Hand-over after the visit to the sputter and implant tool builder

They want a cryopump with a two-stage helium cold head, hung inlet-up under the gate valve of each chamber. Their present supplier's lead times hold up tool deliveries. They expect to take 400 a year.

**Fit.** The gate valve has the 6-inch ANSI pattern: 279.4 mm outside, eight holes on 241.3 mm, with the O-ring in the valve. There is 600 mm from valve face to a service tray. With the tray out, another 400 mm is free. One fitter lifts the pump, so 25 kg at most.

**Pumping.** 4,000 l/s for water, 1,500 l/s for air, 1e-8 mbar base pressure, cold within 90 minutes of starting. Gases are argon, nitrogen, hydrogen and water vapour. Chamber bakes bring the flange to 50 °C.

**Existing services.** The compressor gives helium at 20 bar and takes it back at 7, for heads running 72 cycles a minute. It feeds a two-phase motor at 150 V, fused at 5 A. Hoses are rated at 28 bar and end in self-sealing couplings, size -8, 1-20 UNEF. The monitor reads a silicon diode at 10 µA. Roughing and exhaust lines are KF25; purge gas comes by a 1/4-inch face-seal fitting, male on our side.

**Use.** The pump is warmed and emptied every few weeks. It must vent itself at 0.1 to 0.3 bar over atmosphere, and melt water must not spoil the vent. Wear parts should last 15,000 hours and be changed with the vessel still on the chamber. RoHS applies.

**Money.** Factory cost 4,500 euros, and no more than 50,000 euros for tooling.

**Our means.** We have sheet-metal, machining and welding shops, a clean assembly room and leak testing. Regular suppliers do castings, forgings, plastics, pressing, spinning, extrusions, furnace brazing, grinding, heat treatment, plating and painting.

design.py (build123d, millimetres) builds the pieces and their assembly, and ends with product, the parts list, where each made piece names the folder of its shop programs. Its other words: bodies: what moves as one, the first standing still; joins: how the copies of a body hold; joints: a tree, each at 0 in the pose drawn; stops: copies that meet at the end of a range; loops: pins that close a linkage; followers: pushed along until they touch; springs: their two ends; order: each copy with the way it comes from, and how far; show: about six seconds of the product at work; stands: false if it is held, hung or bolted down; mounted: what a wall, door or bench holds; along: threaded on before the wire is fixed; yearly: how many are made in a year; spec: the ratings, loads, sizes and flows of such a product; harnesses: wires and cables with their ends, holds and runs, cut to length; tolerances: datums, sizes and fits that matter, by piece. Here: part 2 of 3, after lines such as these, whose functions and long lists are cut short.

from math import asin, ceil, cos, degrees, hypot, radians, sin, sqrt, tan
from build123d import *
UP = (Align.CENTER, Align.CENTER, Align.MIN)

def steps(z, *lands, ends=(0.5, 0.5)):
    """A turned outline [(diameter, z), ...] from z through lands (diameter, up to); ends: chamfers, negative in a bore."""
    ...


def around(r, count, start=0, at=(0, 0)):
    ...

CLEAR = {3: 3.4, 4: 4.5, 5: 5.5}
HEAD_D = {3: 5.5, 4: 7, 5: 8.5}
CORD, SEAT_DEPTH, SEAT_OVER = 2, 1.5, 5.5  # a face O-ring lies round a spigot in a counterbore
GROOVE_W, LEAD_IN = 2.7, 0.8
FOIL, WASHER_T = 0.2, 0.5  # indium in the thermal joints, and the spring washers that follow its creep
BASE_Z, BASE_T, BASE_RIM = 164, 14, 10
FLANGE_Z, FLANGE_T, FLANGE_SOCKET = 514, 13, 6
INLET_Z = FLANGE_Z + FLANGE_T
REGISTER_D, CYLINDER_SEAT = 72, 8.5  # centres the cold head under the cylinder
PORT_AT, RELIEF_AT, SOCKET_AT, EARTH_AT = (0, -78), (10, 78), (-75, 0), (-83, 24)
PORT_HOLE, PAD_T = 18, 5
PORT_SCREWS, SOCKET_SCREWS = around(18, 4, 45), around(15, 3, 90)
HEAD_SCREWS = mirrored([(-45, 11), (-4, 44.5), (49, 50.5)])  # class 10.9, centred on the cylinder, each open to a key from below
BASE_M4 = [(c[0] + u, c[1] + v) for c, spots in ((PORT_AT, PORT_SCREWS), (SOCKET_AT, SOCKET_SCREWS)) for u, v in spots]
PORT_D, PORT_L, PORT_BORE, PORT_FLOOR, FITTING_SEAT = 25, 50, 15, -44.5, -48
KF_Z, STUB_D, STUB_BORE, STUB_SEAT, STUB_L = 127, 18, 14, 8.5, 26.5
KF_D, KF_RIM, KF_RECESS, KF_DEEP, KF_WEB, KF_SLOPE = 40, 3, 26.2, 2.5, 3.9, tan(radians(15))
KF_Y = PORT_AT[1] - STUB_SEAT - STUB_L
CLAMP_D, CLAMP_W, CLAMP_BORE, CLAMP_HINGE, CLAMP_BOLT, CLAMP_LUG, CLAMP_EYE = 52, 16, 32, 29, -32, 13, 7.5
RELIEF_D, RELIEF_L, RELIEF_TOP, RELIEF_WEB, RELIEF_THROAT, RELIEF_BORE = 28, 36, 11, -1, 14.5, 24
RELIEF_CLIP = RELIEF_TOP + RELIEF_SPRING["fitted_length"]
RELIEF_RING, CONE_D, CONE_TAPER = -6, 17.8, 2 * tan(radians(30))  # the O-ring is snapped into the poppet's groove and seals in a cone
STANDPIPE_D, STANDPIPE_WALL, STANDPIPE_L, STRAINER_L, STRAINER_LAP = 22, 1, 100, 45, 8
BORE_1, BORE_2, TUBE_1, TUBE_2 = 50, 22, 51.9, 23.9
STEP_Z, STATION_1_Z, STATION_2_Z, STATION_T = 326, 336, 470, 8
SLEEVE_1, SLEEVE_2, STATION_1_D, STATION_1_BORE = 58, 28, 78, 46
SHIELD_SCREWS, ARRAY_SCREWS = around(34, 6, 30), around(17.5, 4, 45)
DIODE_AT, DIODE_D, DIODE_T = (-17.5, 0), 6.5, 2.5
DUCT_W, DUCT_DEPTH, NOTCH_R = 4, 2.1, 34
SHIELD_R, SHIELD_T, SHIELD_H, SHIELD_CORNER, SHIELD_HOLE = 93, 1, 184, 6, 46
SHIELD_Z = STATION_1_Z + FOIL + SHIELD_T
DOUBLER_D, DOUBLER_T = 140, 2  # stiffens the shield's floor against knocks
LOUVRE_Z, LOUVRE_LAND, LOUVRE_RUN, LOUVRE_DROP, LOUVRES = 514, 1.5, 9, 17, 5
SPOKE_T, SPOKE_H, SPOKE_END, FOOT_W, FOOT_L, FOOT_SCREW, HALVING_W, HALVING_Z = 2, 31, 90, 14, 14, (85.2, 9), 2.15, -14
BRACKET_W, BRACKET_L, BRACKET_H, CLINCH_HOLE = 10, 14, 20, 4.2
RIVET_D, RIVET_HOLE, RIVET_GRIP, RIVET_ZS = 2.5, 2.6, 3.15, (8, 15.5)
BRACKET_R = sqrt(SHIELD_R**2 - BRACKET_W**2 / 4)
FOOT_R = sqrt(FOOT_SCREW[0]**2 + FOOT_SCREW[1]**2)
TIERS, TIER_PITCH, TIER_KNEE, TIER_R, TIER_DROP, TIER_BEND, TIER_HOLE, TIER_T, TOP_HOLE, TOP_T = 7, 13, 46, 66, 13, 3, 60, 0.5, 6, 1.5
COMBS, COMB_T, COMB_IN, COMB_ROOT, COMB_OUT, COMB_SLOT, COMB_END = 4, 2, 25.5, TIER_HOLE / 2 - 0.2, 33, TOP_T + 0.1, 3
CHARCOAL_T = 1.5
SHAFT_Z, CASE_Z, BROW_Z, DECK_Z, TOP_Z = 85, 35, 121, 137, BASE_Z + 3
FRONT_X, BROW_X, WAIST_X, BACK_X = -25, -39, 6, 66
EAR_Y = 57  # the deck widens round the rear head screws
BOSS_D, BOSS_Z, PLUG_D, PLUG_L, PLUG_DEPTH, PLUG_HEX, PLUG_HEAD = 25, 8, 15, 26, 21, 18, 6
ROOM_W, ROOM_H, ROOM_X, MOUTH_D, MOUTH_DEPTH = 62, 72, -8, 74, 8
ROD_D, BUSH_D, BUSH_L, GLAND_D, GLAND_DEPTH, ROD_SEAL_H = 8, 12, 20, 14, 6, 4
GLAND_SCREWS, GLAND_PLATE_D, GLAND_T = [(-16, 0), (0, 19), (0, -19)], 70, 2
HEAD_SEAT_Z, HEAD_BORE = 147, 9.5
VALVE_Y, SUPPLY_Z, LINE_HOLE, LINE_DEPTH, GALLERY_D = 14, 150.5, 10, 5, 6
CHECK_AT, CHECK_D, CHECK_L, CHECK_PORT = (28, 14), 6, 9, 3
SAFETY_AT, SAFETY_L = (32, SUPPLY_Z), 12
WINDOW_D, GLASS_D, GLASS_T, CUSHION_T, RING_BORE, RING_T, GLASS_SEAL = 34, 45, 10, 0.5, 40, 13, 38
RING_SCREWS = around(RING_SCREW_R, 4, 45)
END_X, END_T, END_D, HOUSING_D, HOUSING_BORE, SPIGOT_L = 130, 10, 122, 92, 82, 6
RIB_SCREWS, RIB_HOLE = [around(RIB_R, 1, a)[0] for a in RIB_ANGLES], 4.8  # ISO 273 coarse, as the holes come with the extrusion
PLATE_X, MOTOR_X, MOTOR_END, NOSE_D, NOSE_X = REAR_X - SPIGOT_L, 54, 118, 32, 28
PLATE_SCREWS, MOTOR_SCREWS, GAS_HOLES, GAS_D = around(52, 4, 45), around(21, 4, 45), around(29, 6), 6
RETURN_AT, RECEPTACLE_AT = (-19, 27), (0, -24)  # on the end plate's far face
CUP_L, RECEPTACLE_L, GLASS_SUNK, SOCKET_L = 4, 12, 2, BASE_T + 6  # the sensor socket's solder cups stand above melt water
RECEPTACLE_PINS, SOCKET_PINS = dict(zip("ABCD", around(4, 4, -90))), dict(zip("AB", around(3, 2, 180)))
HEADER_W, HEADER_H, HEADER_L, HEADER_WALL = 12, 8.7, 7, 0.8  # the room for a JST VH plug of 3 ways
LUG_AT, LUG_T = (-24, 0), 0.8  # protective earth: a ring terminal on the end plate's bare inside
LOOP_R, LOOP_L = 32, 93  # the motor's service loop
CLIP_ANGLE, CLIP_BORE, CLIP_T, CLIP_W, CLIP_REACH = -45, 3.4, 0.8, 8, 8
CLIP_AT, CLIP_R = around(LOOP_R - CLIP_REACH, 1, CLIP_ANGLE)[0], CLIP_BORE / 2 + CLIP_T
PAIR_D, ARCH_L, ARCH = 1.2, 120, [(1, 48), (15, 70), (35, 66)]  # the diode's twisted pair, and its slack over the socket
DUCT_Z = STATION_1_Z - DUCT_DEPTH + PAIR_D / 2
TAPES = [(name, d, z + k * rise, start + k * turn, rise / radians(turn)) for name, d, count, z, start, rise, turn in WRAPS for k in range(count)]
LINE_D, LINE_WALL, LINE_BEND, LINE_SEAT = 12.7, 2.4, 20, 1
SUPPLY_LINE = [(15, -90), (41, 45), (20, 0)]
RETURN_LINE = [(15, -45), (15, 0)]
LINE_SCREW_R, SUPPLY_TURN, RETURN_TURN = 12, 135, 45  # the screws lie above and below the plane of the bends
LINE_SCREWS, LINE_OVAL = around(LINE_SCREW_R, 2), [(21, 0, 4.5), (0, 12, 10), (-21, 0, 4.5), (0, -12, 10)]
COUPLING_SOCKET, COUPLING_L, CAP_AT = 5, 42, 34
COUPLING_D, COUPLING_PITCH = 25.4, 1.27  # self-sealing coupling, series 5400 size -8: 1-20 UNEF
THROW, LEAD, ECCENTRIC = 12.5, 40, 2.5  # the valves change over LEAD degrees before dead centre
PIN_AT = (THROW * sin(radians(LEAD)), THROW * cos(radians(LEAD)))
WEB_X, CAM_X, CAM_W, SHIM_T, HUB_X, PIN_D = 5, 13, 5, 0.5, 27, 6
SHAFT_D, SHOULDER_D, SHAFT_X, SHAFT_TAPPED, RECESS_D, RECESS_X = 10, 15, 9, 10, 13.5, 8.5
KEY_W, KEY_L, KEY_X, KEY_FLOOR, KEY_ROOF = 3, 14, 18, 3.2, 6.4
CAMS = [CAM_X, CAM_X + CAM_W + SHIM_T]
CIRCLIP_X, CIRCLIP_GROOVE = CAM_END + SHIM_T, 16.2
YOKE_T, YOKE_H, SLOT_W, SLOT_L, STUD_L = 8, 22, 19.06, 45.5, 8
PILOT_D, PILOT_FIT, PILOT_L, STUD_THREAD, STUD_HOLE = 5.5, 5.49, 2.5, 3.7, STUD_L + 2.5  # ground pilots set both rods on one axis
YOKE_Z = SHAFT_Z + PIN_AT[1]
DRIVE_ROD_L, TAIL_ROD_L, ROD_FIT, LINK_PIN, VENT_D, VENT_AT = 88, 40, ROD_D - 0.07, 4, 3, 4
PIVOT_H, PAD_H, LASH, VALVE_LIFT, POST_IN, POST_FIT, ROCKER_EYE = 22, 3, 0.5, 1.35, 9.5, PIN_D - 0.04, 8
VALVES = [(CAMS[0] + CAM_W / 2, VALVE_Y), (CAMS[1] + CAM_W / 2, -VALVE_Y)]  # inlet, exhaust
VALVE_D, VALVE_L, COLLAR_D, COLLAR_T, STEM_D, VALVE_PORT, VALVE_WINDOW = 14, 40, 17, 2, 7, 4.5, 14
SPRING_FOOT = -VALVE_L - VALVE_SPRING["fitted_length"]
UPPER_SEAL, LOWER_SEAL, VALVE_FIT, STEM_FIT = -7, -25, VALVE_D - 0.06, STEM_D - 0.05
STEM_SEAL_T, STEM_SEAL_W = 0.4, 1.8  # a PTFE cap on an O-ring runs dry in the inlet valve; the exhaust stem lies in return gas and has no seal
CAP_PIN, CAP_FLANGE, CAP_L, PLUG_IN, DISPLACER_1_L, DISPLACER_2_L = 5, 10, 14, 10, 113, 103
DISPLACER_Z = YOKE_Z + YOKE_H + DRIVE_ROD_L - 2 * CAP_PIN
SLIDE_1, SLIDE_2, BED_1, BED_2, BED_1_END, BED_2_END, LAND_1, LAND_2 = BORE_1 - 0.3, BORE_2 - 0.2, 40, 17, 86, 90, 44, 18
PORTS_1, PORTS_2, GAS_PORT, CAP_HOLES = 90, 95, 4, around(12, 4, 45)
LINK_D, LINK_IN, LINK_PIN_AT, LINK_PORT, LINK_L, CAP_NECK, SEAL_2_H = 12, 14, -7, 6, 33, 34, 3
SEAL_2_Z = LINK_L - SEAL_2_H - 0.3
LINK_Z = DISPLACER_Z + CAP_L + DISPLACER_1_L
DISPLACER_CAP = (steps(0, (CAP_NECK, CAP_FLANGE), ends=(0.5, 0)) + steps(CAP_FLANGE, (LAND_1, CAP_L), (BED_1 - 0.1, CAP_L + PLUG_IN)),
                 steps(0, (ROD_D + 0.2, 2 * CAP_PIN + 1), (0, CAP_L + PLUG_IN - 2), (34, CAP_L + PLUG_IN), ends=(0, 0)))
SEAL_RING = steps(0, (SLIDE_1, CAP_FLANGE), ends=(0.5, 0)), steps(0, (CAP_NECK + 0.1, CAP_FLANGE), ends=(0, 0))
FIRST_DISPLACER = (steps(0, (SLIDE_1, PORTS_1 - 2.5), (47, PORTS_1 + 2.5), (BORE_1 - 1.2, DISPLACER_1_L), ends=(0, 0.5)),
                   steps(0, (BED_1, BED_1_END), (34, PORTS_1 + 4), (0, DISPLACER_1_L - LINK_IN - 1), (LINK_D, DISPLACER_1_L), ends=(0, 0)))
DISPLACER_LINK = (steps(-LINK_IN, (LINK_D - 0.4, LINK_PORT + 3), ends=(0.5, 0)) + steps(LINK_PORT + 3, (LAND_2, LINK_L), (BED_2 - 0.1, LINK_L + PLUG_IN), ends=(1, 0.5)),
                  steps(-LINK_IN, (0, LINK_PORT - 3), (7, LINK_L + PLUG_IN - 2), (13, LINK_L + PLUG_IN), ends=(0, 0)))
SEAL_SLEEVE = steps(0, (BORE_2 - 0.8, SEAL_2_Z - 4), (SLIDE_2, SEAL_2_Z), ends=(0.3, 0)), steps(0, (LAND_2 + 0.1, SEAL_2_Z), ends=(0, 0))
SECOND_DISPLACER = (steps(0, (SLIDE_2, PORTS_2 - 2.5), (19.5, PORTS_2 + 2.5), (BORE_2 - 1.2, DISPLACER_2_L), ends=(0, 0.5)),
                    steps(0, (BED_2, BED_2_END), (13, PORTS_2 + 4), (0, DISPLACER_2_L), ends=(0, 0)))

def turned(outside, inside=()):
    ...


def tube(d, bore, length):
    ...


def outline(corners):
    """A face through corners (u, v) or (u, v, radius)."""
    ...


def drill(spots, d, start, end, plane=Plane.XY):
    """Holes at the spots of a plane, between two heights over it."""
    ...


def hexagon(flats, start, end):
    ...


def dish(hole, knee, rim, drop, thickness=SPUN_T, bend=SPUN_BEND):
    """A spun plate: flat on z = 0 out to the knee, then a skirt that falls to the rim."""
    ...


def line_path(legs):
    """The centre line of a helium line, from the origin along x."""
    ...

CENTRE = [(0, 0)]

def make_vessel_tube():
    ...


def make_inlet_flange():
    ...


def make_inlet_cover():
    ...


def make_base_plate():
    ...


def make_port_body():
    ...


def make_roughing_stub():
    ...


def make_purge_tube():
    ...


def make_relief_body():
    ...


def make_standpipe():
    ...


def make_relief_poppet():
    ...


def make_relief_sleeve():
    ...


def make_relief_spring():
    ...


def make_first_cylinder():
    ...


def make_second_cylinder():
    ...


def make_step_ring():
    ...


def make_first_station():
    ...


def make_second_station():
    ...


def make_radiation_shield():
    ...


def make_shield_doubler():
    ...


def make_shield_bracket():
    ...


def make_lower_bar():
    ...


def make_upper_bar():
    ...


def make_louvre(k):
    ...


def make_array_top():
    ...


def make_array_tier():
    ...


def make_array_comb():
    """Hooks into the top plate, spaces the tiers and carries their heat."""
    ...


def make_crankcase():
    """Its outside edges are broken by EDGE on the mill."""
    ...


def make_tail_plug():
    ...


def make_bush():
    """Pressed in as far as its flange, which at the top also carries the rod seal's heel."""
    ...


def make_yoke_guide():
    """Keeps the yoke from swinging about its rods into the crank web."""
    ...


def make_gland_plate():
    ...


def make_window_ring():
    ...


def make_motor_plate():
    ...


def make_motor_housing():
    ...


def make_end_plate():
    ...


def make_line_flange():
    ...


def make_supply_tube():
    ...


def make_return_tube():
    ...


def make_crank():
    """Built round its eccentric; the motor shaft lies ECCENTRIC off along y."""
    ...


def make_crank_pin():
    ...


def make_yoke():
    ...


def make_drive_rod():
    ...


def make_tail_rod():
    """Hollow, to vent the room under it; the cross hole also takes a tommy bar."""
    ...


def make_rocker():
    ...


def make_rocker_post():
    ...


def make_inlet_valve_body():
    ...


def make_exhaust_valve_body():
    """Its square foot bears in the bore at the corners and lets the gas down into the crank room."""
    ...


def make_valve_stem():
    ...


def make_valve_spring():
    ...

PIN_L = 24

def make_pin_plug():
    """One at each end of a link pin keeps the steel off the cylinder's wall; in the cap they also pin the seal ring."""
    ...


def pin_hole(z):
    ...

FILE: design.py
def make_seal_ring():
    with BuildPart() as part:
        add(turned(*SEAL_RING))
        pin_hole(CAP_PIN)
    return part.part


def make_seal_sleeve():
    with BuildPart() as part:
        add(turned(*SEAL_SLEEVE))
        drill([(0, LINK_PORT)], GAS_PORT, -BORE_2, BORE_2, Plane.YZ)
    return part.part


def make_displacer_cap():
    with BuildPart() as part:
        add(turned(*DISPLACER_CAP))
        drill(CAP_HOLES, GAS_D, 0, CAP_L + PLUG_IN)
        pin_hole(CAP_PIN)
    return part.part


def make_first_displacer():
    with BuildPart() as part:
        add(turned(*FIRST_DISPLACER))
        for plane in (Plane.XZ, Plane.YZ):
            drill([(0, PORTS_1)], GAS_PORT, -BORE_1, BORE_1, plane)
        pin_hole(DISPLACER_1_L + LINK_PIN_AT)
    return part.part


def make_displacer_link():
    with BuildPart() as part:
        add(turned(*DISPLACER_LINK))
        drill([(0, LINK_PIN_AT)], LINK_PIN + 0.1, -BORE_2, BORE_2, Plane.YZ)
        drill([(0, LINK_PORT)], GAS_PORT, -BORE_2, BORE_2, Plane.YZ)
    return part.part


def make_second_displacer():
    with BuildPart() as part:
        add(turned(*SECOND_DISPLACER))
        drill([(0, PORTS_2)], GAS_PORT, -BORE_2, BORE_2, Plane.YZ)
    return part.part


# ---- Bought parts
def key_socket(flats, top, depth):
    with BuildPart() as part:
        with BuildSketch(Plane.XY.offset(top)):
            RegularPolygon(flats / 2, 6, major_radius=False)
        extrude(amount=-depth)
    return part.part


def make_screw(d, length):
    with BuildPart() as part:
        add(turned(steps(-length, (d, 0), (HEAD_D[d], d), ends=(0.12 * d, 0.1 * d))))
        add(key_socket(max(d - 1, 2.5), d, 0.55 * d), mode=Mode.SUBTRACT)
    return part.part


def make_button_screw():
    with BuildPart() as part:
        add(turned(steps(-8, (4, 0), (7.6, 0.4), ends=(0.5, 0)) + [(6.4, 1.3), (3.4, 2.2)]))
        add(key_socket(2.5, 2.2, 1.3), mode=Mode.SUBTRACT)
    return part.part


def make_key():
    with BuildPart() as part:
        with BuildSketch(Plane.XZ.offset(KEY_FLOOR)), Locations((0, KEY_X)):
            SlotOverall(KEY_L, KEY_W, rotation=90)
        extrude(amount=KEY_W)
    return part.part


def make_rivet():
    with BuildPart() as part:
        with BuildSketch(Plane.XZ):
            with BuildLine():
                head = RadiusArc((0, 1.5), (2.2, 0), 2.4)
                tail = RadiusArc((2.2, -RIVET_GRIP), (0, -RIVET_GRIP - 1.5), 2.4)
                Polyline(head @ 1, (RIVET_D / 2, 0), (RIVET_D / 2, -RIVET_GRIP), tail @ 0)
                Line(tail @ 1, head @ 0)
            make_face()
        revolve(axis=Axis.Z)
    return part.part


def make_strainer():
    with BuildPart() as part:
        add(turned(steps(0, (STANDPIPE_D + 1, STRAINER_L), ends=(0, 0.3)), steps(0, (STANDPIPE_D - 0.2, STRAINER_L - 0.5), (0, STRAINER_L), ends=(-0.3, 0))))
        for plane in (Plane.XZ, Plane.YZ):
            drill([(0, STRAINER_L - 10 * k) for k in (1, 2, 3)], 7, -STANDPIPE_D, STANDPIPE_D, plane)
    return part.part


def make_wing_nut():
    with BuildPart() as part:
        Cone(6, 4.8, 7.8, align=UP)
        with BuildSketch(Plane.XZ):
            add(outline([(4, 1), (12, 7, 4), (16, 15.6, 2.5), (7, 15.6, 3), (4, 7.8)]))
            mirror(about=Plane.YZ)
        extrude(amount=1.2, both=True)
        Hole(3)
    return part.part


def make_clip(groove, outside, thickness, mouth=0.85):
    with BuildPart() as part:
        with BuildSketch():
            Circle(outside / 2)
            Circle(groove / 2, mode=Mode.SUBTRACT)
            Rectangle(outside, mouth * groove, align=(Align.MIN, Align.CENTER), mode=Mode.SUBTRACT)
        extrude(amount=thickness)
    return part.part


def make_o_ring(bore, cord=CORD):
    with BuildPart() as part:
        Torus((bore + cord) / 2, cord / 2)
    return part.part


def make_lip_seal(outer, inner, room):
    """A U-section whose spring spreads both lips against the walls."""
    high = room - 0.2
    return turned([(outer - 0.2, 0), (outer + 0.4, high), (outer - 0.8, high), (outer - 1.4, 0.8), (inner + 1.4, 0.8), (inner + 0.8, high)],
                  [(inner + 0.2, 0), (inner - 0.4, high)])


def make_clinch_nut():
    return turned(steps(-0.9, (CLINCH_HOLE, 0), (6.3, 1.5), ends=(0, 0)), steps(-0.9, (3, 1.5), ends=(0, 0)))


def make_regenerator(d, length):
    """Shut in between a step in its displacer and the glued plug."""
    with BuildPart() as part:
        Cylinder(d / 2, length, align=UP)
        drill(CENTRE + around(0.27 * d, 6), 0.2 * d, 0, length)
    return part.part


def make_motor():
    with BuildPart() as part:
        add(turned(steps(NOSE_X, (NOSE_D - 0.04, MOTOR_X), (50, MOTOR_X + 2.5), (70, BACK_X + SPIGOT_L + 2), (HOUSING_BORE - 2, MOTOR_END))))
        drill(CENTRE, SHOULDER_D + 0.07, NOSE_X, MOTOR_END - 4)
        drill(MOTOR_SCREWS, 4, MOTOR_X, MOTOR_X + 13)
        for wall, mode in ((HEADER_WALL, Mode.ADD), (0, Mode.SUBTRACT)):
            with Locations((0, 0, MOTOR_END)):
                Box(HEADER_W + 2 * wall, HEADER_L + 2 * wall, HEADER_H + wall, align=(Align.CENTER, Align.MAX, Align.MIN), mode=mode)
    return part.part


def make_motor_shaft():
    with BuildPart() as part:
        add(turned(steps(SHAFT_X, (SHAFT_D - 0.01, HUB_X), (SHOULDER_D, MOTOR_END - 4))))
        add(make_key(), mode=Mode.SUBTRACT)
        drill(CENTRE, 4, SHAFT_X, SHAFT_X + SHAFT_TAPPED)
    return part.part


def contacts(spots, d, bore, mouth, back):
    """A connector's keyed mouth with its pins, and their solder cups behind the glass seal."""
    drill(CENTRE, bore, 8, mouth)
    with Locations((0, bore / 2, 8)):
        Box(2, 2, mouth - 9, align=UP)
    for z, size, length in ((8, d, 8), (back - CUP_L, d + 0.6, CUP_L)):
        with Locations(*[(u, v, z) for u, v in spots]):
            Cylinder(size / 2, length, align=UP)


def make_receptacle():
    with BuildPart() as part:
        add(turned(steps(-RECEPTACLE_L, (PORT_HOLE, 0), (26, 1), (19, 18))))
        add(hexagon(24, 1, 6))
        drill(CENTRE, 13.5, -RECEPTACLE_L, GLASS_SUNK - RECEPTACLE_L)
        contacts(RECEPTACLE_PINS.values(), 1.6, 15, 18, GLASS_SUNK - RECEPTACLE_L)
    return part.part


def make_sensor_socket():
    with BuildPart() as part:
        add(turned(steps(-SOCKET_L, (PORT_HOLE - 0.1, 0), (38, PAD_T), (18, 21))))
        drill(SOCKET_SCREWS, CLEAR[4], 0, PAD_T)
        contacts(SOCKET_PINS.values(), 1, 14, 21, -SOCKET_L)
    return part.part


def make_socket_cap():
    return turned(steps(10, (22, 12), (21, 22.5), ends=(0, 1.2)), steps(10, (17.5, 21), (0, 22.5), ends=(0, 0)))


def make_coupling():
    with BuildPart() as part:
        add(turned(steps(0, (17, 16), (COUPLING_D, COUPLING_L))))
        add(hexagon(25.4, 5, 15))
        add(hexagon(30.2, 16, 19))
        drill(CENTRE, LINE_D + 0.1, 0, COUPLING_SOCKET)
        drill(CENTRE, 8, 0, COUPLING_L)
    return part.part


def make_coupling_cap():
    with BuildPart() as part:
        add(hexagon(28.6, CAP_AT, COUPLING_L + 4))
        drill(CENTRE, COUPLING_D, CAP_AT, COUPLING_L)
    return part.part


def make_safety_valve():
    with BuildPart() as part:
        add(turned(steps(-SAFETY_L, (LINE_HOLE, 0), (18, 1), (13, 16))))
        add(hexagon(17, 1, 8))
    return part.part


def make_check_valve():
    return turned(steps(-CHECK_L, (CHECK_D - 0.05, -CHECK_L / 2 - 0.7), (4.5, 0.7 - CHECK_L / 2), (CHECK_D - 0.05, 0), ends=(0.8, 0.2)))


def make_cable_clip():
    with BuildPart() as part:
        with BuildSketch(Plane.XZ):
            with Locations((CLIP_REACH, 0)):
                Rectangle(CLIP_REACH + CLIP_W / 2, 2 * CLIP_T, align=(Align.MAX, Align.MIN))
            with Locations((CLIP_REACH, CLIP_R)):
                Circle(CLIP_R)
                Circle(CLIP_BORE / 2, mode=Mode.SUBTRACT)
        extrude(amount=CLIP_W / 2, both=True)
        drill(CENTRE, CLEAR[4], 0, 2 * CLIP_T)
    return part.part


FITTING_L, FITTING_THREAD, WELD_STUB = 27, 14.29, 7  # face seal 1/4 male, 9/16-18


def make_purge_fitting():
    with BuildPart() as part:
        add(turned(steps(-PORT_L - FITTING_SEAT, (9.9, WELD_STUB), (FITTING_THREAD, FITTING_L - 4.8), (12.2, FITTING_L - 0.4), ends=(0, 0))))
        add(hexagon(15.9, WELD_STUB, FITTING_L - 15.7))
        with Locations((0, 0, FITTING_L - 0.7)):
            Torus(7.85 / 2, 0.7)
        drill(CENTRE, 4.6, -5, FITTING_L)
    return part.part


def make_purge_cap():
    with BuildPart() as part:
        add(hexagon(19.05, FITTING_L - 13, FITTING_L + 3))
        add(turned(steps(FITTING_L, (8, FITTING_L + 6))))
        drill(CENTRE, FITTING_THREAD, 0, FITTING_L)
    return part.part


def make_blank_flange():
    back = KF_RIM + (KF_D - 28) / 2 * KF_SLOPE
    return turned([(KF_D, 0), (KF_D, KF_RIM), (28, back)], steps(0, (KF_RECESS, KF_DEEP), (0, back), ends=(0, 0)))


def make_centring_ring():
    half = KF_WEB / 2
    return turned(steps(-half - 2, (26, -half), (28, half), (26, half + 2), ends=(0, 0)), steps(-half - 2, (24, half + 2), ends=(0, 0)))


def make_clamp_jaw():
    flank = [(d, KF_WEB / 2 + KF_RIM + (KF_D - d) / 2 * KF_SLOPE) for d in (KF_D + 4.5, CLAMP_BORE - 1)]
    with BuildPart() as part:
        with BuildSketch():
            Circle(CLAMP_D / 2)
            add(outline([(0, 0), (0, CLAMP_BOLT - 7), (CLAMP_LUG, CLAMP_BOLT - 7, 1.5), (CLAMP_LUG, 0)]))
            with Locations((1.5, 0)):
                Rectangle(CLAMP_D, 100, align=(Align.MAX, Align.CENTER), mode=Mode.SUBTRACT)
        extrude(amount=CLAMP_W / 2, both=True)
        chamfer([e for e in part.edges().filter_by(GeomType.CIRCLE) if e.radius > CLAMP_BORE / 2], 1)
        drill([(0, CLAMP_HINGE)], 10.4, -CLAMP_W, 0)
        with BuildSketch():
            SlotCenterPoint((4, CLAMP_HINGE - 4), (0, CLAMP_HINGE), 10)
        extrude(amount=CLAMP_W / 2 - 2)
        with BuildSketch():
            SlotCenterPoint((-4, CLAMP_HINGE - 4), (0, CLAMP_HINGE), 10.4)
        extrude(amount=-CLAMP_W, mode=Mode.SUBTRACT)
        drill(CENTRE, CLAMP_BORE, -CLAMP_W, CLAMP_W)
        add(turned([(d, -z) for d, z in reversed(flank)] + flank), mode=Mode.SUBTRACT)
        with Locations((0, CLAMP_BOLT - 5)):
            Box(40, 20, 6.4, mode=Mode.SUBTRACT)
        drill([(0, CLAMP_HINGE), (CLAMP_EYE, CLAMP_BOLT)], 4, -CLAMP_W, CLAMP_W)
    return part.part


def make_clamp_bolt():
    with BuildPart() as part:
        add(turned(steps(3, (6, 42), ends=(0, 0.6))))
        Cylinder(4.5, 6, rotation=(0, 90, 0))
        drill(CENTRE, 4, -4, 4, Plane.YZ)
    return part.part


# ---- Places
def axial(x=0, u=0, v=0):
    """On the motor shaft's line, z along the shaft."""
    return Pos(x, u, SHAFT_Z + v) * Plane.YZ.location


FLIP = Rot(Y=180)
FRONT = axial(FRONT_X) * FLIP
KF = Pos(0, KF_Y - KF_WEB / 2, KF_Z) * Plane.XZ.location
RELIEF = Pos(*RELIEF_AT, BASE_Z)
SOCKET = Pos(*SOCKET_AT, BASE_Z) * FLIP
PURGE = Pos(*PORT_AT, BASE_Z - PORT_L) * FLIP
SAFETY = Pos(SAFETY_AT[0], EAR_Y, SAFETY_AT[1]) * Rot(X=-90)
RECEPTACLE = axial(END_X + END_T, *RECEPTACLE_AT)
LUG = axial(END_X - SPIGOT_L, *LUG_AT) * FLIP
CLIP = axial(END_X - SPIGOT_L, *CLIP_AT) * Rot(Z=CLIP_ANGLE + 180) * FLIP
DIODE = Pos(*DIODE_AT, STATION_2_Z - STATION_T - FOIL) * FLIP
LINE_PADS = [axial(BACK_X, VALVE_Y, SUPPLY_Z - SHAFT_Z) * Rot(Z=SUPPLY_TURN), axial(END_X + END_T, *RETURN_AT) * Rot(Z=RETURN_TURN)]
LINE_STARTS = [Pos(pad.position + (LINE_SEAT, 0, 0)) for pad in LINE_PADS]
COUPLINGS = [start * line_path(legs)[1] * Pos(Z=-COUPLING_SOCKET) for start, legs in zip(LINE_STARTS, (SUPPLY_LINE, RETURN_LINE))]
LINK_PINS = [axial(0, 0, z - SHAFT_Z) for z in (DISPLACER_Z + CAP_PIN, LINK_Z + LINK_PIN_AT)]
VALVE_SEATS = [Pos(x, y, TOP_Z) for x, y in VALVES]
SPOKES = [Rot(Z=45 + 90 * k) * Pos(Z=LOUVRE_Z) for k in range(4)]
BRACKETS = [at * Rot(Z=degrees(asin(FOOT_SCREW[1] / FOOT_R))) * Pos(BRACKET_R, 0, -SPOKE_H - FOIL) * FLIP for at in SPOKES]
RIVETS = [at * Pos(SPOKE_T - RIVET_GRIP, 0, z) * Rot(Y=-90) for at in BRACKETS for z in RIVET_ZS]
ARRAY_Z = STATION_2_Z + FOIL
TIER_ZS = [ARRAY_Z - TIER_PITCH * k for k in range(TIERS + 1)]
IN_SEAT = Pos(Z=-SEAT_DEPTH / 2)

if __name__ == "__main__":
    m3x8, m3x10, m4x12, m4x20, m5x25, m4x80 = (make_screw(*size) for size in ((3, 8), (3, 10), (4, 12), (4, 20), (5, 25), (4, 80)))
    button, clip, link_pin = make_button_screw(), make_clip(5, 11, 0.7), turned(steps(0, (LINK_PIN, PIN_L), ends=(0.4, 0.4)))
    comb, bracket, tier, rocker, jaw = make_array_comb(), make_shield_bracket(), make_array_tier(), make_rocker(), make_clamp_jaw()
    charcoal = dish(2 * COMB_OUT + 2, TIER_KNEE, TIER_R, TIER_DROP, -CHARCOAL_T, TIER_BEND)
    rivet, washer = make_rivet(), tube(7, 3.2, WASHER_T)
    assembly = Compound(children=[
        Location() * make_crankcase(),  # Crankcase-1
        Pos(Z=BASE_Z) * make_base_plate(),  # Base plate-1
        Pos(Z=BASE_Z + BASE_RIM) * Rot(Z=70) * make_vessel_tube(),  # Vessel tube-1
        Pos(Z=FLANGE_Z) * make_inlet_flange(),  # Inlet flange-1
        Pos(Z=INLET_Z) * make_inlet_cover(),  # Inlet cover-1
        Pos(Z=BASE_Z + CYLINDER_SEAT) * make_first_cylinder(),  # First cylinder-1
        Pos(Z=STEP_Z) * make_step_ring(),  # Step ring-1
        Pos(Z=STEP_Z + 1) * make_second_cylinder(),  # Second cylinder-1
        Pos(Z=STATION_1_Z) * make_first_station(),  # First station-1
        Pos(Z=STATION_2_Z) * make_second_station(),  # Second station-1
        Pos(Z=BASE_Z) * FLIP * IN_SEAT * make_o_ring(REGISTER_D),  # Head O-ring-1
        *[Pos(x, y, HEAD_SEAT_Z) * FLIP * m5x25 for x, y in HEAD_SCREWS],  # Head screw
        Pos(*EARTH_AT, BASE_Z) * FLIP * button,  # Earth screw-1

        Pos(Z=STATION_1_Z) * tube(77, SHIELD_HOLE, FOIL).cut(*[Pos(at) * tube(CLEAR[3], 0, FOIL) for at in SHIELD_SCREWS]),  # First foil-1
        Pos(Z=SHIELD_Z) * make_radiation_shield(),  # Radiation shield-1
        Pos(Z=SHIELD_Z) * make_shield_doubler(),  # Shield doubler-1
        *[Pos(x, y, SHIELD_Z + DOUBLER_T) * washer for x, y in SHIELD_SCREWS],  # Shield washer
        *[Pos(x, y, SHIELD_Z + DOUBLER_T + WASHER_T) * m3x10 for x, y in SHIELD_SCREWS],  # Shield screw
        *[at * bracket for at in BRACKETS],  # Shield bracket
        *[at * rivet for at in RIVETS],  # Bracket rivet
        *[at * Pos(*FOOT_SCREW, -SPOKE_H - FOIL) * tube(7, CLEAR[3], FOIL) for at in SPOKES],  # Louvre foil
        *[at * Pos(*FOOT_SCREW, -SPOKE_H - FOIL - SPOKE_T) * FLIP * make_clinch_nut() for at in SPOKES],  # Clinch nut
        SPOKES[0] * make_lower_bar(),  # Lower bar-1
        SPOKES[1] * make_upper_bar(),  # Upper bar-1
        *[at * Pos(*FOOT_SCREW, SPOKE_T - SPOKE_H) * washer for at in SPOKES],  # Louvre washer
        *[at * Pos(*FOOT_SCREW, SPOKE_T - SPOKE_H + WASHER_T) * m3x8 for at in SPOKES],  # Louvre screw
        Pos(Z=LOUVRE_Z) * make_louvre(0),  # Louvre A-1
        Pos(Z=LOUVRE_Z) * make_louvre(1),  # Louvre B-1
        Pos(Z=LOUVRE_Z) * make_louvre(2),  # Louvre C-1
        Pos(Z=LOUVRE_Z) * make_louvre(3),  # Louvre D-1
        Pos(Z=LOUVRE_Z) * make_louvre(4),  # Louvre E-1
        Pos(Z=STATION_2_Z) * tube(41, 0, FOIL).cut(*[Pos(at) * tube(CLEAR[3], 0, FOIL) for at in ARRAY_SCREWS + [DIODE_AT]]),  # Second foil-1
        Pos(Z=ARRAY_Z) * make_array_top(),  # Array top-1
        *[Pos(Z=z) * tier for z in TIER_ZS[1:]],  # Array tier
        *[Rot(Z=360 / COMBS * k) * Pos(Z=ARRAY_Z) * comb for k in range(COMBS)],  # Array comb
        *[Pos(Z=z) * charcoal for z in TIER_ZS],  # Charcoal
        *[Pos(x, y, ARRAY_Z + TOP_T) * washer for x, y in ARRAY_SCREWS],  # Array washer
        *[Pos(x, y, ARRAY_Z + TOP_T + WASHER_T) * m3x8 for x, y in ARRAY_SCREWS],  # Array screw
        DIODE * Pos(Z=-FOIL) * tube(6, 3.2, FOIL),  # Diode foil-1
        DIODE * tube(DIODE_D, 3.2, DIODE_T),  # Diode-1
        DIODE * Pos(Z=DIODE_T) * tube(6, 3.2, WASHER_T),  # Diode washer-1
        DIODE * Pos(Z=DIODE_T + WASHER_T) * m3x10,  # Diode screw-1

        Pos(*PORT_AT, BASE_Z) * make_port_body(),  # Port body-1
        Pos(0, KF_Y + STUB_L, KF_Z) * Plane.XZ.location * make_roughing_stub(),  # Roughing stub-1
        Pos(*PORT_AT, BASE_Z + FITTING_SEAT) * make_purge_tube(),  # Purge tube-1
        PURGE * make_purge_fitting(),  # Purge fitting-1
        PURGE * make_purge_cap(),  # Purge cap-1
        *[Pos(x, y, BASE_Z) * FLIP * IN_SEAT * make_o_ring(PORT_HOLE) for x, y in (PORT_AT, SOCKET_AT, RELIEF_AT)],  # Port O-ring
        *[Pos(x, y, BASE_Z - PAD_T) * FLIP * m4x12 for x, y in BASE_M4],  # Port screw
        KF * make_centring_ring(),  # Centring ring-1
        KF * make_o_ring(28, 5),  # KF O-ring-1
        KF * Pos(Z=KF_WEB / 2) * make_blank_flange(),  # Blank flange-1
        *[KF * side * jaw for side in (Location(), FLIP)],  # Clamp half
        *[KF * Pos(u, v, -CLAMP_W / 2) * tube(4, 0, CLAMP_W) for u, v in ((0, CLAMP_HINGE), (CLAMP_EYE, CLAMP_BOLT))],  # Clamp pin
        KF * Pos(CLAMP_EYE, CLAMP_BOLT) * Rot(Y=-90) * make_clamp_bolt(),  # Clamp bolt-1

        KF * Pos(-CLAMP_LUG, CLAMP_BOLT) * Rot(Y=-90) * tube(12, 6.4, 1.6),  # Clamp washer-1
        KF * Pos(-CLAMP_LUG - 1.6, CLAMP_BOLT) * Rot(Y=-90) * Rot(Z=90) * make_wing_nut(),  # Wing nut-1
        SOCKET * make_sensor_socket(),  # Sensor socket-1
        SOCKET * make_socket_cap(),  # Socket cap-1
        RELIEF * make_relief_body(),  # Relief body-1
        RELIEF * make_relief_poppet(),  # Relief poppet-1
        RELIEF * Pos(Z=RELIEF_RING) * make_o_ring(14),  # Relief O-ring-1
        RELIEF * Pos(Z=RELIEF_TOP) * make_relief_sleeve(),  # Relief sleeve-1
        RELIEF * Pos(Z=RELIEF_TOP) * make_relief_spring(),  # Relief spring-1
        RELIEF * Pos(Z=RELIEF_CLIP) * make_clip(3.2, 7, 0.6),  # Relief clip-1
        RELIEF * Pos(Z=RELIEF_TOP) * make_standpipe(),  # Standpipe-1
        RELIEF * Pos(Z=RELIEF_TOP + STANDPIPE_L - STRAINER_LAP) * make_strainer(),  # Strainer-1

        *[at * make_bush() for at in (Pos(Z=TOP_Z - GLAND_DEPTH) * FLIP, Pos(Z=BOSS_Z + PLUG_DEPTH))],  # Bush
        Location() * make_tail_plug(),  # Tail plug-1
        Pos(Z=BOSS_Z) * FLIP * IN_SEAT * make_o_ring(PLUG_D),  # Plug O-ring-1
        Pos(Z=TOP_Z - ROD_SEAL_H) * make_lip_seal(GLAND_D, ROD_FIT, ROD_SEAL_H),  # Rod seal-1
        Pos(*CHECK_AT, TOP_Z) * make_check_valve(),  # Check valve-1
        Pos(*CHECK_AT, TOP_Z - CHECK_L / 2) * make_o_ring(4.5, 1),  # Check O-ring-1
        Pos(Z=TOP_Z) * make_gland_plate(),  # Gland plate-1
        *[Pos(x, y, TOP_Z + GLAND_T) * button for x, y in GLAND_SCREWS],  # Gland screw, thread lock
        axial(ROOM_X) * make_yoke_guide(),  # Yoke guide-1
        axial(0, 0, PIN_AT[1]) * make_yoke(),  # Yoke-1
        Pos(Z=YOKE_Z + YOKE_H) * make_drive_rod(),  # Drive rod-1
        Pos(Z=YOKE_Z - YOKE_H) * FLIP * make_tail_rod(),  # Tail rod-1
        Pos(Z=DISPLACER_Z) * make_displacer_cap(),  # Displacer cap-1
        Pos(Z=DISPLACER_Z) * make_seal_ring(),  # Seal ring-1
        Pos(Z=DISPLACER_Z + CAP_FLANGE) * make_lip_seal(BORE_1, LAND_1, CAP_L - CAP_FLANGE),  # First seal-1
        Pos(Z=DISPLACER_Z + CAP_L) * make_first_displacer(),  # First displacer-1
        Pos(Z=DISPLACER_Z + CAP_L + PLUG_IN) * make_regenerator(BED_1, BED_1_END - PLUG_IN),  # First regenerator-1
        Pos(Z=LINK_Z) * make_displacer_link(),  # Displacer link-1
        Pos(Z=LINK_Z) * make_seal_sleeve(),  # Seal sleeve-1
        Pos(Z=LINK_Z + SEAL_2_Z) * make_lip_seal(BORE_2, LAND_2, SEAL_2_H),  # Second seal-1
        Pos(Z=LINK_Z + LINK_L) * make_second_displacer(),  # Second displacer-1
        Pos(Z=LINK_Z + LINK_L + PLUG_IN) * make_regenerator(BED_2, BED_2_END - PLUG_IN),  # Second regenerator-1
        *[at * Pos(Z=-PIN_L / 2) * link_pin for at in LINK_PINS],  # Link pin
        *[at * side * Pos(Z=PIN_L / 2) * make_pin_plug() for at in LINK_PINS for side in (Location(), FLIP)],  # Pin plug

        VALVE_SEATS[0] * make_inlet_valve_body(),  # Inlet valve body-1
        VALVE_SEATS[1] * make_exhaust_valve_body(),  # Exhaust valve body-1
        *[VALVE_SEATS[k] * Pos(Z=z) * make_o_ring(11.5, 1.5) for k, z in ((0, UPPER_SEAL), (1, UPPER_SEAL), (0, LOWER_SEAL))],  # Valve O-ring
        *[at * make_valve_stem() for at in VALVE_SEATS],  # Valve stem
        VALVE_SEATS[0] * Pos(Z=LOWER_SEAL) * make_o_ring(4.5, 1),  # Stem O-ring-1
        VALVE_SEATS[0] * Pos(Z=LOWER_SEAL - STEM_SEAL_W / 2) * tube(STEM_D, STEM_D - 2 * STEM_SEAL_T, STEM_SEAL_W),  # Stem seal-1
        *[at * Pos(Z=SPRING_FOOT) * make_valve_spring() for at in VALVE_SEATS],  # Valve spring
        *[at * Pos(Z=SPRING_FOOT - 0.7) * clip for at in VALVE_SEATS],  # Valve clip

        axial() * make_motor_plate(),  # Motor plate-1
        axial(PLATE_X + 2 + GROOVE_W / 2) * make_o_ring(MOUTH_D - 2 * CORD),  # Case O-ring-1
        *[axial(BACK_X, *at) * m5x25 for at in PLATE_SCREWS],  # Plate screw
        axial() * make_motor(),  # Motor-1
        axial() * make_motor_shaft(),  # Motor shaft-1
        *[axial(PLATE_X, *at) * FLIP * m4x20 for at in MOTOR_SCREWS],  # Motor screw, thread lock
        axial(0, 0, -ECCENTRIC) * make_crank(),  # Crank-1
        axial() * make_key(),  # Shaft key-1
        axial(RECESS_X - 1) * tube(12, 4.3, 1),  # Crank washer-1
        axial(RECESS_X - 1) * FLIP * button,  # Crank screw, thread lock-1
        axial(0, *PIN_AT) * make_crank_pin(),  # Crank pin-1
        axial(-3, *PIN_AT) * tube(10.8, 7, 6),  # Drive bearing inner-1
        axial(-3, *PIN_AT) * tube(19, 11.4, 6),  # Drive bearing outer-1
        axial(-3.7, *PIN_AT) * clip,  # Crank clip-1
        *[axial(x, 0, -ECCENTRIC) * tube(19.9, 17, CAM_W) for x in CAMS],  # Valve bearing inner
        *[axial(x, 0, -ECCENTRIC) * tube(26, 20.4, CAM_W) for x in CAMS],  # Valve bearing outer
        *[axial(x + CAM_W, 0, -ECCENTRIC) * tube(20, 17.1, SHIM_T) for x in CAMS],  # Bearing shim
        axial(CIRCLIP_X, 0, -ECCENTRIC) * make_clip(CIRCLIP_GROOVE, 20.8, 1, 0.15),  # Circlip-1
        axial(0, 0, PIVOT_H) * make_rocker_post(),  # Rocker post-1
        *[axial(x, 0, PIVOT_H) * side * rocker for (x, _), side in zip(VALVES, (Location(), FLIP))],  # Rocker
        *[axial(x, 0, PIVOT_H) * tube(ROCKER_EYE, PIN_D, CAM_W) for x in CAMS],  # Rocker bush
        axial(CAM_X + CAM_W, 0, PIVOT_H) * tube(12, PIN_D + 0.05, SHIM_T),  # Rocker shim-1
        axial(CAM_X - 0.87, 0, PIVOT_H) * Rot(Z=-90) * make_clip(4, 9, 0.7),  # Rocker clip-1
        axial() * make_motor_housing(),  # Motor housing-1
        axial() * make_end_plate(),  # End plate-1
        *[axial(x) * make_o_ring(HOUSING_BORE - 2 * CORD) for x in (BACK_X + 4 - GROOVE_W / 2, END_X - 4 + GROOVE_W / 2)],  # Housing O-ring
        *[axial(END_X + END_T, *at) * m4x80 for at in RIB_SCREWS],  # Housing screw
        RECEPTACLE * make_receptacle(),  # Motor receptacle-1
        RECEPTACLE * IN_SEAT * make_o_ring(PORT_HOLE),  # Port O-ring-4
        LUG * Pos(Z=LUG_T) * tube(8, 4.3, WASHER_T),  # Lug washer-1
        LUG * Pos(Z=LUG_T + WASHER_T) * button,  # Earth screw-2
        CLIP * make_cable_clip(),  # Cable clip-1
        CLIP * Pos(Z=2 * CLIP_T) * button,  # Clip screw, thread lock-1

        FRONT * IN_SEAT * make_o_ring(GLASS_SEAL),  # Window O-ring-1
        FRONT * tube(GLASS_D, 0, GLASS_T),  # Sight glass-1
        FRONT * Pos(Z=GLASS_T) * tube(GLASS_D, RING_BORE, CUSHION_T),  # Window cushion-1
        FRONT * make_window_ring(),  # Window ring-1
        *[FRONT * Pos(u, v, RING_T) * m4x20 for u, v in RING_SCREWS],  # Window screw
        SAFETY * make_safety_valve(),  # Helium relief valve-1
        *[at * IN_SEAT * make_o_ring(LINE_HOLE) for at in LINE_PADS + [SAFETY]],  # Line O-ring
        *[at * make_line_flange() for at in LINE_PADS],  # Line flange
        *[at * Pos(u, v, PAD_T) * m4x12 for at in LINE_PADS for u, v in LINE_SCREWS],  # Line screw
        LINE_STARTS[0] * make_supply_tube(),  # Supply tube-1
        LINE_STARTS[1] * make_return_tube(),  # Return tube-1
        *[at * make_coupling() for at in COUPLINGS],  # Helium coupling
        *[at * make_coupling_cap() for at in COUPLINGS],  # Coupling cap
    ])


# ---- Product
def made(name, material, finish=None, **more):
    return {name: {"folder": name.lower().replace(" ", "_"), "material": material, "finish": finish or material, **more}}


def bought(name, what, material=None, finish=None, **more):
    return {name: {"bought": what, **({"material": material, "finish": finish or material} if material else {}), **more}}


def thread(male, d, pitch, start, end, at=(0, 0)):
    return {"male": male, "d": d, "pitch": pitch, "from": [*at, start], "to": [*at, end]}


def copies(name, last, first=1):
    return [f"{name}-{k}" for k in range(first, last + 1)]


def put(way, travel, *items):
    """One step for each copy or list of copies, all from the same side."""
    return [{"put": [item] if isinstance(item, str) else item, "from": list(way), "travel": travel} for item in items]


def group(name, first, *more):
    return [{"group": name, "steps": [{"put": [first] if isinstance(first, str) else first}, *sum(more, [])]}]


def hinge(name, on, at, **more):
    return {"name": name, "type": "hinge", "on": on, "moves": name, "at": list(at.position), "axis": [1, 0, 0], **more}


def slide(name, at, way, span, **more):
    return {"name": name, "type": "slide", "on": "frame", "moves": name, "at": list(at), "axis": list(way), "range": span, **more}


ABOVE, BELOW, RIGHT, LEFT, NEAR, FAR = (0, 0, 1), (0, 0, -1), (1, 0, 0), (-1, 0, 0), (0, -1, 0), (0, 1, 0)
STAINLESS, A2, ALUMINIUM, COPPER, PHENOLIC, FKM = "stainless steel 304L", "stainless steel 304", "aluminium 6061-T6", "copper OFHC", "phenolic laminate", "rubber FKM"  # A2 screws are strength class 70
HARD, OLIVE, BROWN = "stainless steel 440C", "#666c50 paint", "#a5532c plastic"
MOTOR = "rare-earth synchronous motor 80 x 64, two-phase 150 V 75 W, 72 rpm, 2.5 Nm, for helium; bearing in the nose, keyed shaft for 500 N side load, JST VH header"
CLAMP = "KF25 hinged clamp with swing bolt"
LOUVRE_NAMES = [f"Louvre {letter}" for letter in "ABCDE"]
BARS = ["Lower bar-1", "Upper bar-1"]
PLATES = ["Array top-1"] + copies("Array tier", TIERS)
VALVE_NAMES = ["inlet", "exhaust"]
SUPPLY_MOUTH, RETURN_MOUTH = [list((at * Pos(Z=COUPLING_SOCKET - 3)).position) for at in COUPLINGS]
COLD_SPACE = [0, 0, STATION_2_Z - STATION_T - 1]


def spot(at, *offset):
    return list((at * Pos(*offset)).position)


def cups(copy, at, pins, depth):
    """The solder cups behind a connector; each joint gets a PTFE shrink sleeve."""
    return {"on": copy, "by": "solder", "at": spot(at, 0, 0, -depth - CUP_L), "out": list(-Plane(at).z_dir),
            "pins": {name: spot(at, u, v, -depth - CUP_L) for name, (u, v) in pins.items()}}


def behind_motor(*spots):
    return [[END_X - SPIGOT_L - CLIP_R, u, SHAFT_Z + v] for u, v in spots]


def on_finger(d, z, turn):
    return [*around((d + PAIR_D) / 2, 1, turn)[0], z]


def wound(first, last):
    """A run that lies snug on the cold finger from tape to tape."""
    run = [f"tape {first}"]
    for k in range(first, last):
        (_, _, z0, a0, _), (_, d, z1, a1, _) = TAPES[k - 1:k + 1]
        length = ceil(hypot(radians(a1 - a0) * (d + PAIR_D) / 2, z1 - z0)) + 1
        run += [length, *[on_finger(d, z0 + (z1 - z0) * (a - a0) / (a1 - a0), a) for a in range(a0 + 30, a1, 30)], f"tape {k + 1}"]
    return run


# Plugged into the motor while the end plate stands open; switch and fuses are in the compressor, which feeds the receptacle
MOTOR_HARNESS = {
    "name": "Motor", "after": "Motor receptacle-1",
    "ends": {
        "receptacle": {**cups("Motor receptacle-1", RECEPTACLE, RECEPTACLE_PINS, RECEPTACLE_L - GLASS_SUNK), "amps": 5},
        "motor": {"on": "Motor-1", "by": "JST VH 3", "at": [MOTOR_END + HEADER_H / 2, 0, SHAFT_Z], "out": ABOVE, "row": NEAR, "after": "Motor housing-1"},
        "earth": {"on": "End plate-1", "by": "ring M4", "at": list(LUG.position), "out": BELOW, "row": LEFT},
    },
    "holds": {"clip": {"by": "Cable clip-1", "at": spot(CLIP, CLIP_REACH, 0, CLIP_R), "along": list(-Plane(CLIP).y_dir), "after": "Cable clip-1"}},
    "runs": [
        # The service loop, in a PTFE sleeve, lies clear of the spigot and the return port
        {"via": ["receptacle", 30, *behind_motor((13, -28)), "clip",
                 LOOP_L, *behind_motor(*around(LOOP_R, 18, -20)[:5], (9, 29), (3, 25), (0, 18)), "motor"], "cover": "white sleeve"},
        ["receptacle", 42, *behind_motor((-12, -27), (-22, -22)), "earth"],
    ],
    "wires": [["PHASE_A", "receptacle.A", "motor.1", "AWG20 PTFE 600 V red", 0.4], ["COMMON", "receptacle.B", "motor.2", "AWG20 PTFE 600 V white", 0.6],
              ["PHASE_B", "receptacle.C", "motor.3", "AWG20 PTFE 600 V black", 0.4], ["PE", "receptacle.D", "earth.1", "AWG18 PTFE 600 V green-yellow"]],
}
# The diode's own leads: low-outgassing polyimide tape goes right round the finger at each hold, and cryogenic varnish beds them in the groove
SENSOR_HARNESS = {
    "name": "Sensor", "after": "Diode screw-1",
    "ends": {
        "socket": cups("Sensor socket-1", SOCKET, SOCKET_PINS, SOCKET_L),
        "diode": {"on": "Diode-1", "by": "lead", "at": spot(DIODE, 0, DIODE_D / 2, DIODE_T / 2), "out": FAR, "row": ABOVE, "pitch": PAIR_D / 2},
    },
    "holds": {
        **{f"tape {k}": {"by": "tape", "on": f"{name}-1", "at": on_finger(d, z, a), "along": on_finger(d, rise, a + 90)}
           for k, (name, d, z, a, rise) in enumerate(TAPES, 1)},
        "groove": {"by": "glue", "on": "First station-1", "at": [-(NOTCH_R + STATION_1_BORE / 2) / 2, 0, DUCT_Z], "along": RIGHT},
    },
    "runs": [
        # The first stretch is an arch of slack, so that the socket is soldered under the base
        {"via": ["socket", ARCH_L, *[spot(SOCKET, -u, 0, -z) for u, z in ARCH], *wound(1, 7),
                 46, on_finger(SLEEVE_1, STATION_1_Z - 2 * STATION_T, 150), [-NOTCH_R, 0, STATION_1_Z - STATION_T], [-NOTCH_R, 0, DUCT_Z - 2], "groove",
                 43, [3 - SHIELD_HOLE / 2, -1, DUCT_Z], on_finger(TUBE_2 + 3, STATION_1_Z + 5, 240), *wound(8, 12),
                 31, on_finger(SLEEVE_2 + 2, STATION_2_Z - STATION_T - 3, 120), "diode"], "cover": "twisted"},
    ],
    "wires": [["DIODE+", "socket.A", "diode.1", "AWG36 PTFE phosphor bronze white", 1e-5], ["DIODE-", "socket.B", "diode.2", "AWG36 PTFE phosphor bronze black", 1e-5]],
}

product = {
    "name": "Cryopump with two-stage cold head",
    "yearly": 400,
    "stands": False,
    "mounted": ["Inlet flange-1"],  # bolted under a gate valve, once the shipping cover is off
    "pieces": {
        **made("Crankcase", ALUMINIUM, OLIVE, threads=[thread(False, PLUG_D, 1, BOSS_Z + SEAT_DEPTH, BOSS_Z + PLUG_DEPTH - 1.6)]),
        **made("Base plate", STAINLESS, threads=[thread(False, PORT_HOLE, 1.5, SEAT_DEPTH, RELIEF_TOP, RELIEF_AT)]),
        **{k: v for name in ("Vessel tube", "Inlet flange", "First cylinder", "Second cylinder", "Step ring", "Port body", "Roughing stub", "Purge tube",
                             "Standpipe", "Relief sleeve", "Gland plate", "Line flange", "Supply tube", "Return tube") for k, v in made(name, STAINLESS).items()},
        **{k: v for name in ("Shield bracket", "Shield doubler", "Lower bar", "Upper bar", "Array top", "Array tier", "Array comb", *LOUVRE_NAMES)
           for k, v in made(name, COPPER, "nickel").items()},
        **made("Radiation shield", COPPER, "nickel", inside="blackened steel"),
        **made("First station", COPPER, "copper"),
        **made("Second station", COPPER, "copper"),
        **made("Inlet cover", "HDPE", "#efeedb plastic", flexible=True),
        **made("Relief body", STAINLESS, threads=[thread(True, PORT_HOLE, 1.5, 4.5, RELIEF_TOP)]),
        **made("Relief poppet", ALUMINIUM),
        **made("Relief spring", A2),
        **made("Bush", "PEEK", "black plastic"),  # the bearing grade, filled with carbon, graphite and PTFE
        **made("Tail plug", STAINLESS, OLIVE, threads=[thread(True, PLUG_D, 1, 11.5, PLUG_L)]),
        **made("Yoke", "tool steel O1", "steel",
               threads=[{"male": False, "d": 5, "pitch": 0.8, "from": [0, s * (YOKE_H - PILOT_L - 0.3), 0], "to": [0, s * (YOKE_H - STUD_L - 1), 0]} for s in (1, -1)]),
        **made("Drive rod", HARD, threads=[thread(True, 5, 0.8, -STUD_THREAD, -STUD_L)]),
        **made("Tail rod", HARD, threads=[thread(True, 5, 0.8, -STUD_THREAD, -STUD_L)]),
        **{k: v for name in ("Displacer cap", "Seal ring", "First displacer", "Displacer link", "Seal sleeve", "Second displacer", "Yoke guide")
           for k, v in made(name, PHENOLIC, BROWN).items()},
        **{k: v for name in ("Inlet valve body", "Exhaust valve body", "Pin plug") for k, v in made(name, "PEEK", "#c2b49a plastic").items()},
        **made("Valve stem", HARD),
        **made("Valve spring", A2),
        **made("Motor plate", ALUMINIUM, OLIVE),
        **made("Motor housing", "aluminium 6063-T6", OLIVE),
        **made("End plate", ALUMINIUM, OLIVE),
        **made("Crank", "alloy steel 42CrMo4", "steel"),
        **made("Crank pin", "alloy steel 42CrMo4", "steel"),
        **made("Rocker post", "alloy steel 42CrMo4", "steel"),
        **made("Rocker", "tool steel O1", "steel"),
        **made("Window ring", ALUMINIUM),
        **{k: v for name, size in (("Plate screw", "M5x25"), ("Shield screw", "M3x10"), ("Louvre screw", "M3x8"), ("Array screw", "M3x8"),
                                   ("Diode screw", "M3x10"), ("Port screw", "M4x12"), ("Line screw", "M4x12"), ("Motor screw, thread lock", "M4x20"),
                                   ("Window screw", "M4x20"), ("Housing screw", "M4x80")) for k, v in bought(name, f"ISO4762 {size}", A2).items()},
        **{k: v for name, size in (("Head", "72x2"), ("Port", "18x2"), ("KF", "28x5"), ("Relief", "14x2"), ("Plug", "15x2"), ("Valve", "11.5x1.5"), ("Stem", "4.5x1"),
                                   ("Check", "4.5x1"), ("Case", "70x2"), ("Housing", "78x2"), ("Window", "38x2"), ("Line", "10x2"))
           for k, v in bought(f"{name} O-ring", f"ORING {size}", FKM, "black rubber").items()},
        **bought("Earth screw", "ISO7380 M4x8", A2),
        **bought("Gland screw, thread lock", "ISO7380 M4x8", A2),
        **bought("Crank screw, thread lock", "ISO7380 M4x8", A2),
        **bought("Clip screw, thread lock", "ISO7380 M4x8", A2),
        **bought("Crank washer", "large washer ISO 7093 4.3 x 12 x 1", A2),
        **bought("Shaft key", "parallel key DIN 6885 A 3 x 3 x 14", "steel C45", "steel"),
        **bought("Head screw", "ISO4762 M5x25", "alloy steel 42CrMo4", "zinc steel"),
        **{k: v for name, size in (("Shield", 3), ("Louvre", 3), ("Array", 3)) for k, v in bought(f"{name} washer", f"DIN137 M{size}", A2).items()},
        **bought("Bracket rivet", f"RIVET {RIVET_D}x{RIVET_GRIP}", "copper"),
        **bought("Clinch nut", "CLINCH M3", A2),
        **bought("Wing nut", "DIN315 M6", A2),
        **bought("Clamp washer", "ISO7089 M6", A2),
        **bought("Link pin", "ISO2338 4x24", A2),
        **bought("Relief clip", "DIN6799 3.2", A2),
        **bought("Valve clip", "DIN6799 5"),
        **bought("Crank clip", "DIN6799 5"),
        **bought("Circlip", "circlip DIN 471 17 x 1", "spring steel", "steel", flexible=True),
        **bought("Rocker clip", "DIN6799 4"),
        **bought("Drive bearing inner", "BEARING 607"),
        **bought("Drive bearing outer", "BEARING 607"),
        **bought("Valve bearing inner", "BEARING 6803"),
        **bought("Valve bearing outer", "BEARING 6803"),
        **bought("Bearing shim", "inner-ring shim washer 17 x 20 x 0.5", A2),
        **bought("Rocker bush", "PTFE-lined wrapped bush ISO 3547 6 x 8 x 5", "bronze"),
        **bought("Rocker shim", "shim washer DIN 988 6 x 12 x 0.5", A2),
        **bought("Motor", MOTOR, "steel", grams=1900, threads=[thread(False, 4, 0.7, MOTOR_X, MOTOR_X + 13, at) for at in MOTOR_SCREWS]),
        **bought("Motor shaft", MOTOR, "steel", grams=125, threads=[thread(False, 4, 0.7, SHAFT_X, SHAFT_X + SHAFT_TAPPED)]),
        **bought("Motor receptacle", "hermetic 4-pin power connector 250 V 5 A, M18x1.5, keyed, earthed shell, solder cups", A2,
                 threads=[thread(True, PORT_HOLE, 1.5, 0, -RECEPTACLE_L)]),
        **bought("Cable clip", "PTFE-lined P-clip for 3.2 to 3.6, 8 wide, hole M4", A2),
        **bought("Lug washer", "toothed lock washer DIN 6797 A 4.3", A2),
        **bought("Sensor socket", "hermetic 2-pin feedthrough connector, flange 38, keyed, solder cups", A2),
        **bought("Strainer", "push-on gauze thimble 22 x 45, 60 mesh, with spring collar", A2, flexible=True),
        **bought("Socket cap", "push-on dust cap 18", "TPE", "#d8362e plastic"),
        **bought("Diode", "silicon diode temperature sensor on a copper bobbin 6.5 x 2.5, 10 uA, with 1.1 m of twisted leads", "copper"),
        **bought("Diode washer", "curved spring washer DIN 137 A 3.2 x 6", A2),
        **bought("First foil", "indium foil preform 77 x 46 x 0.2", "indium", "tin", grams=4),
        **bought("Second foil", "indium foil preform 41 x 0.2", "indium", "tin", grams=2),
        **bought("Louvre foil", "indium foil washer 7 x 3.4 x 0.2", "indium", "tin", grams=0.05),
        **bought("Diode foil", "indium foil washer 6 x 3.2 x 0.2", "indium", "tin", grams=0.03),
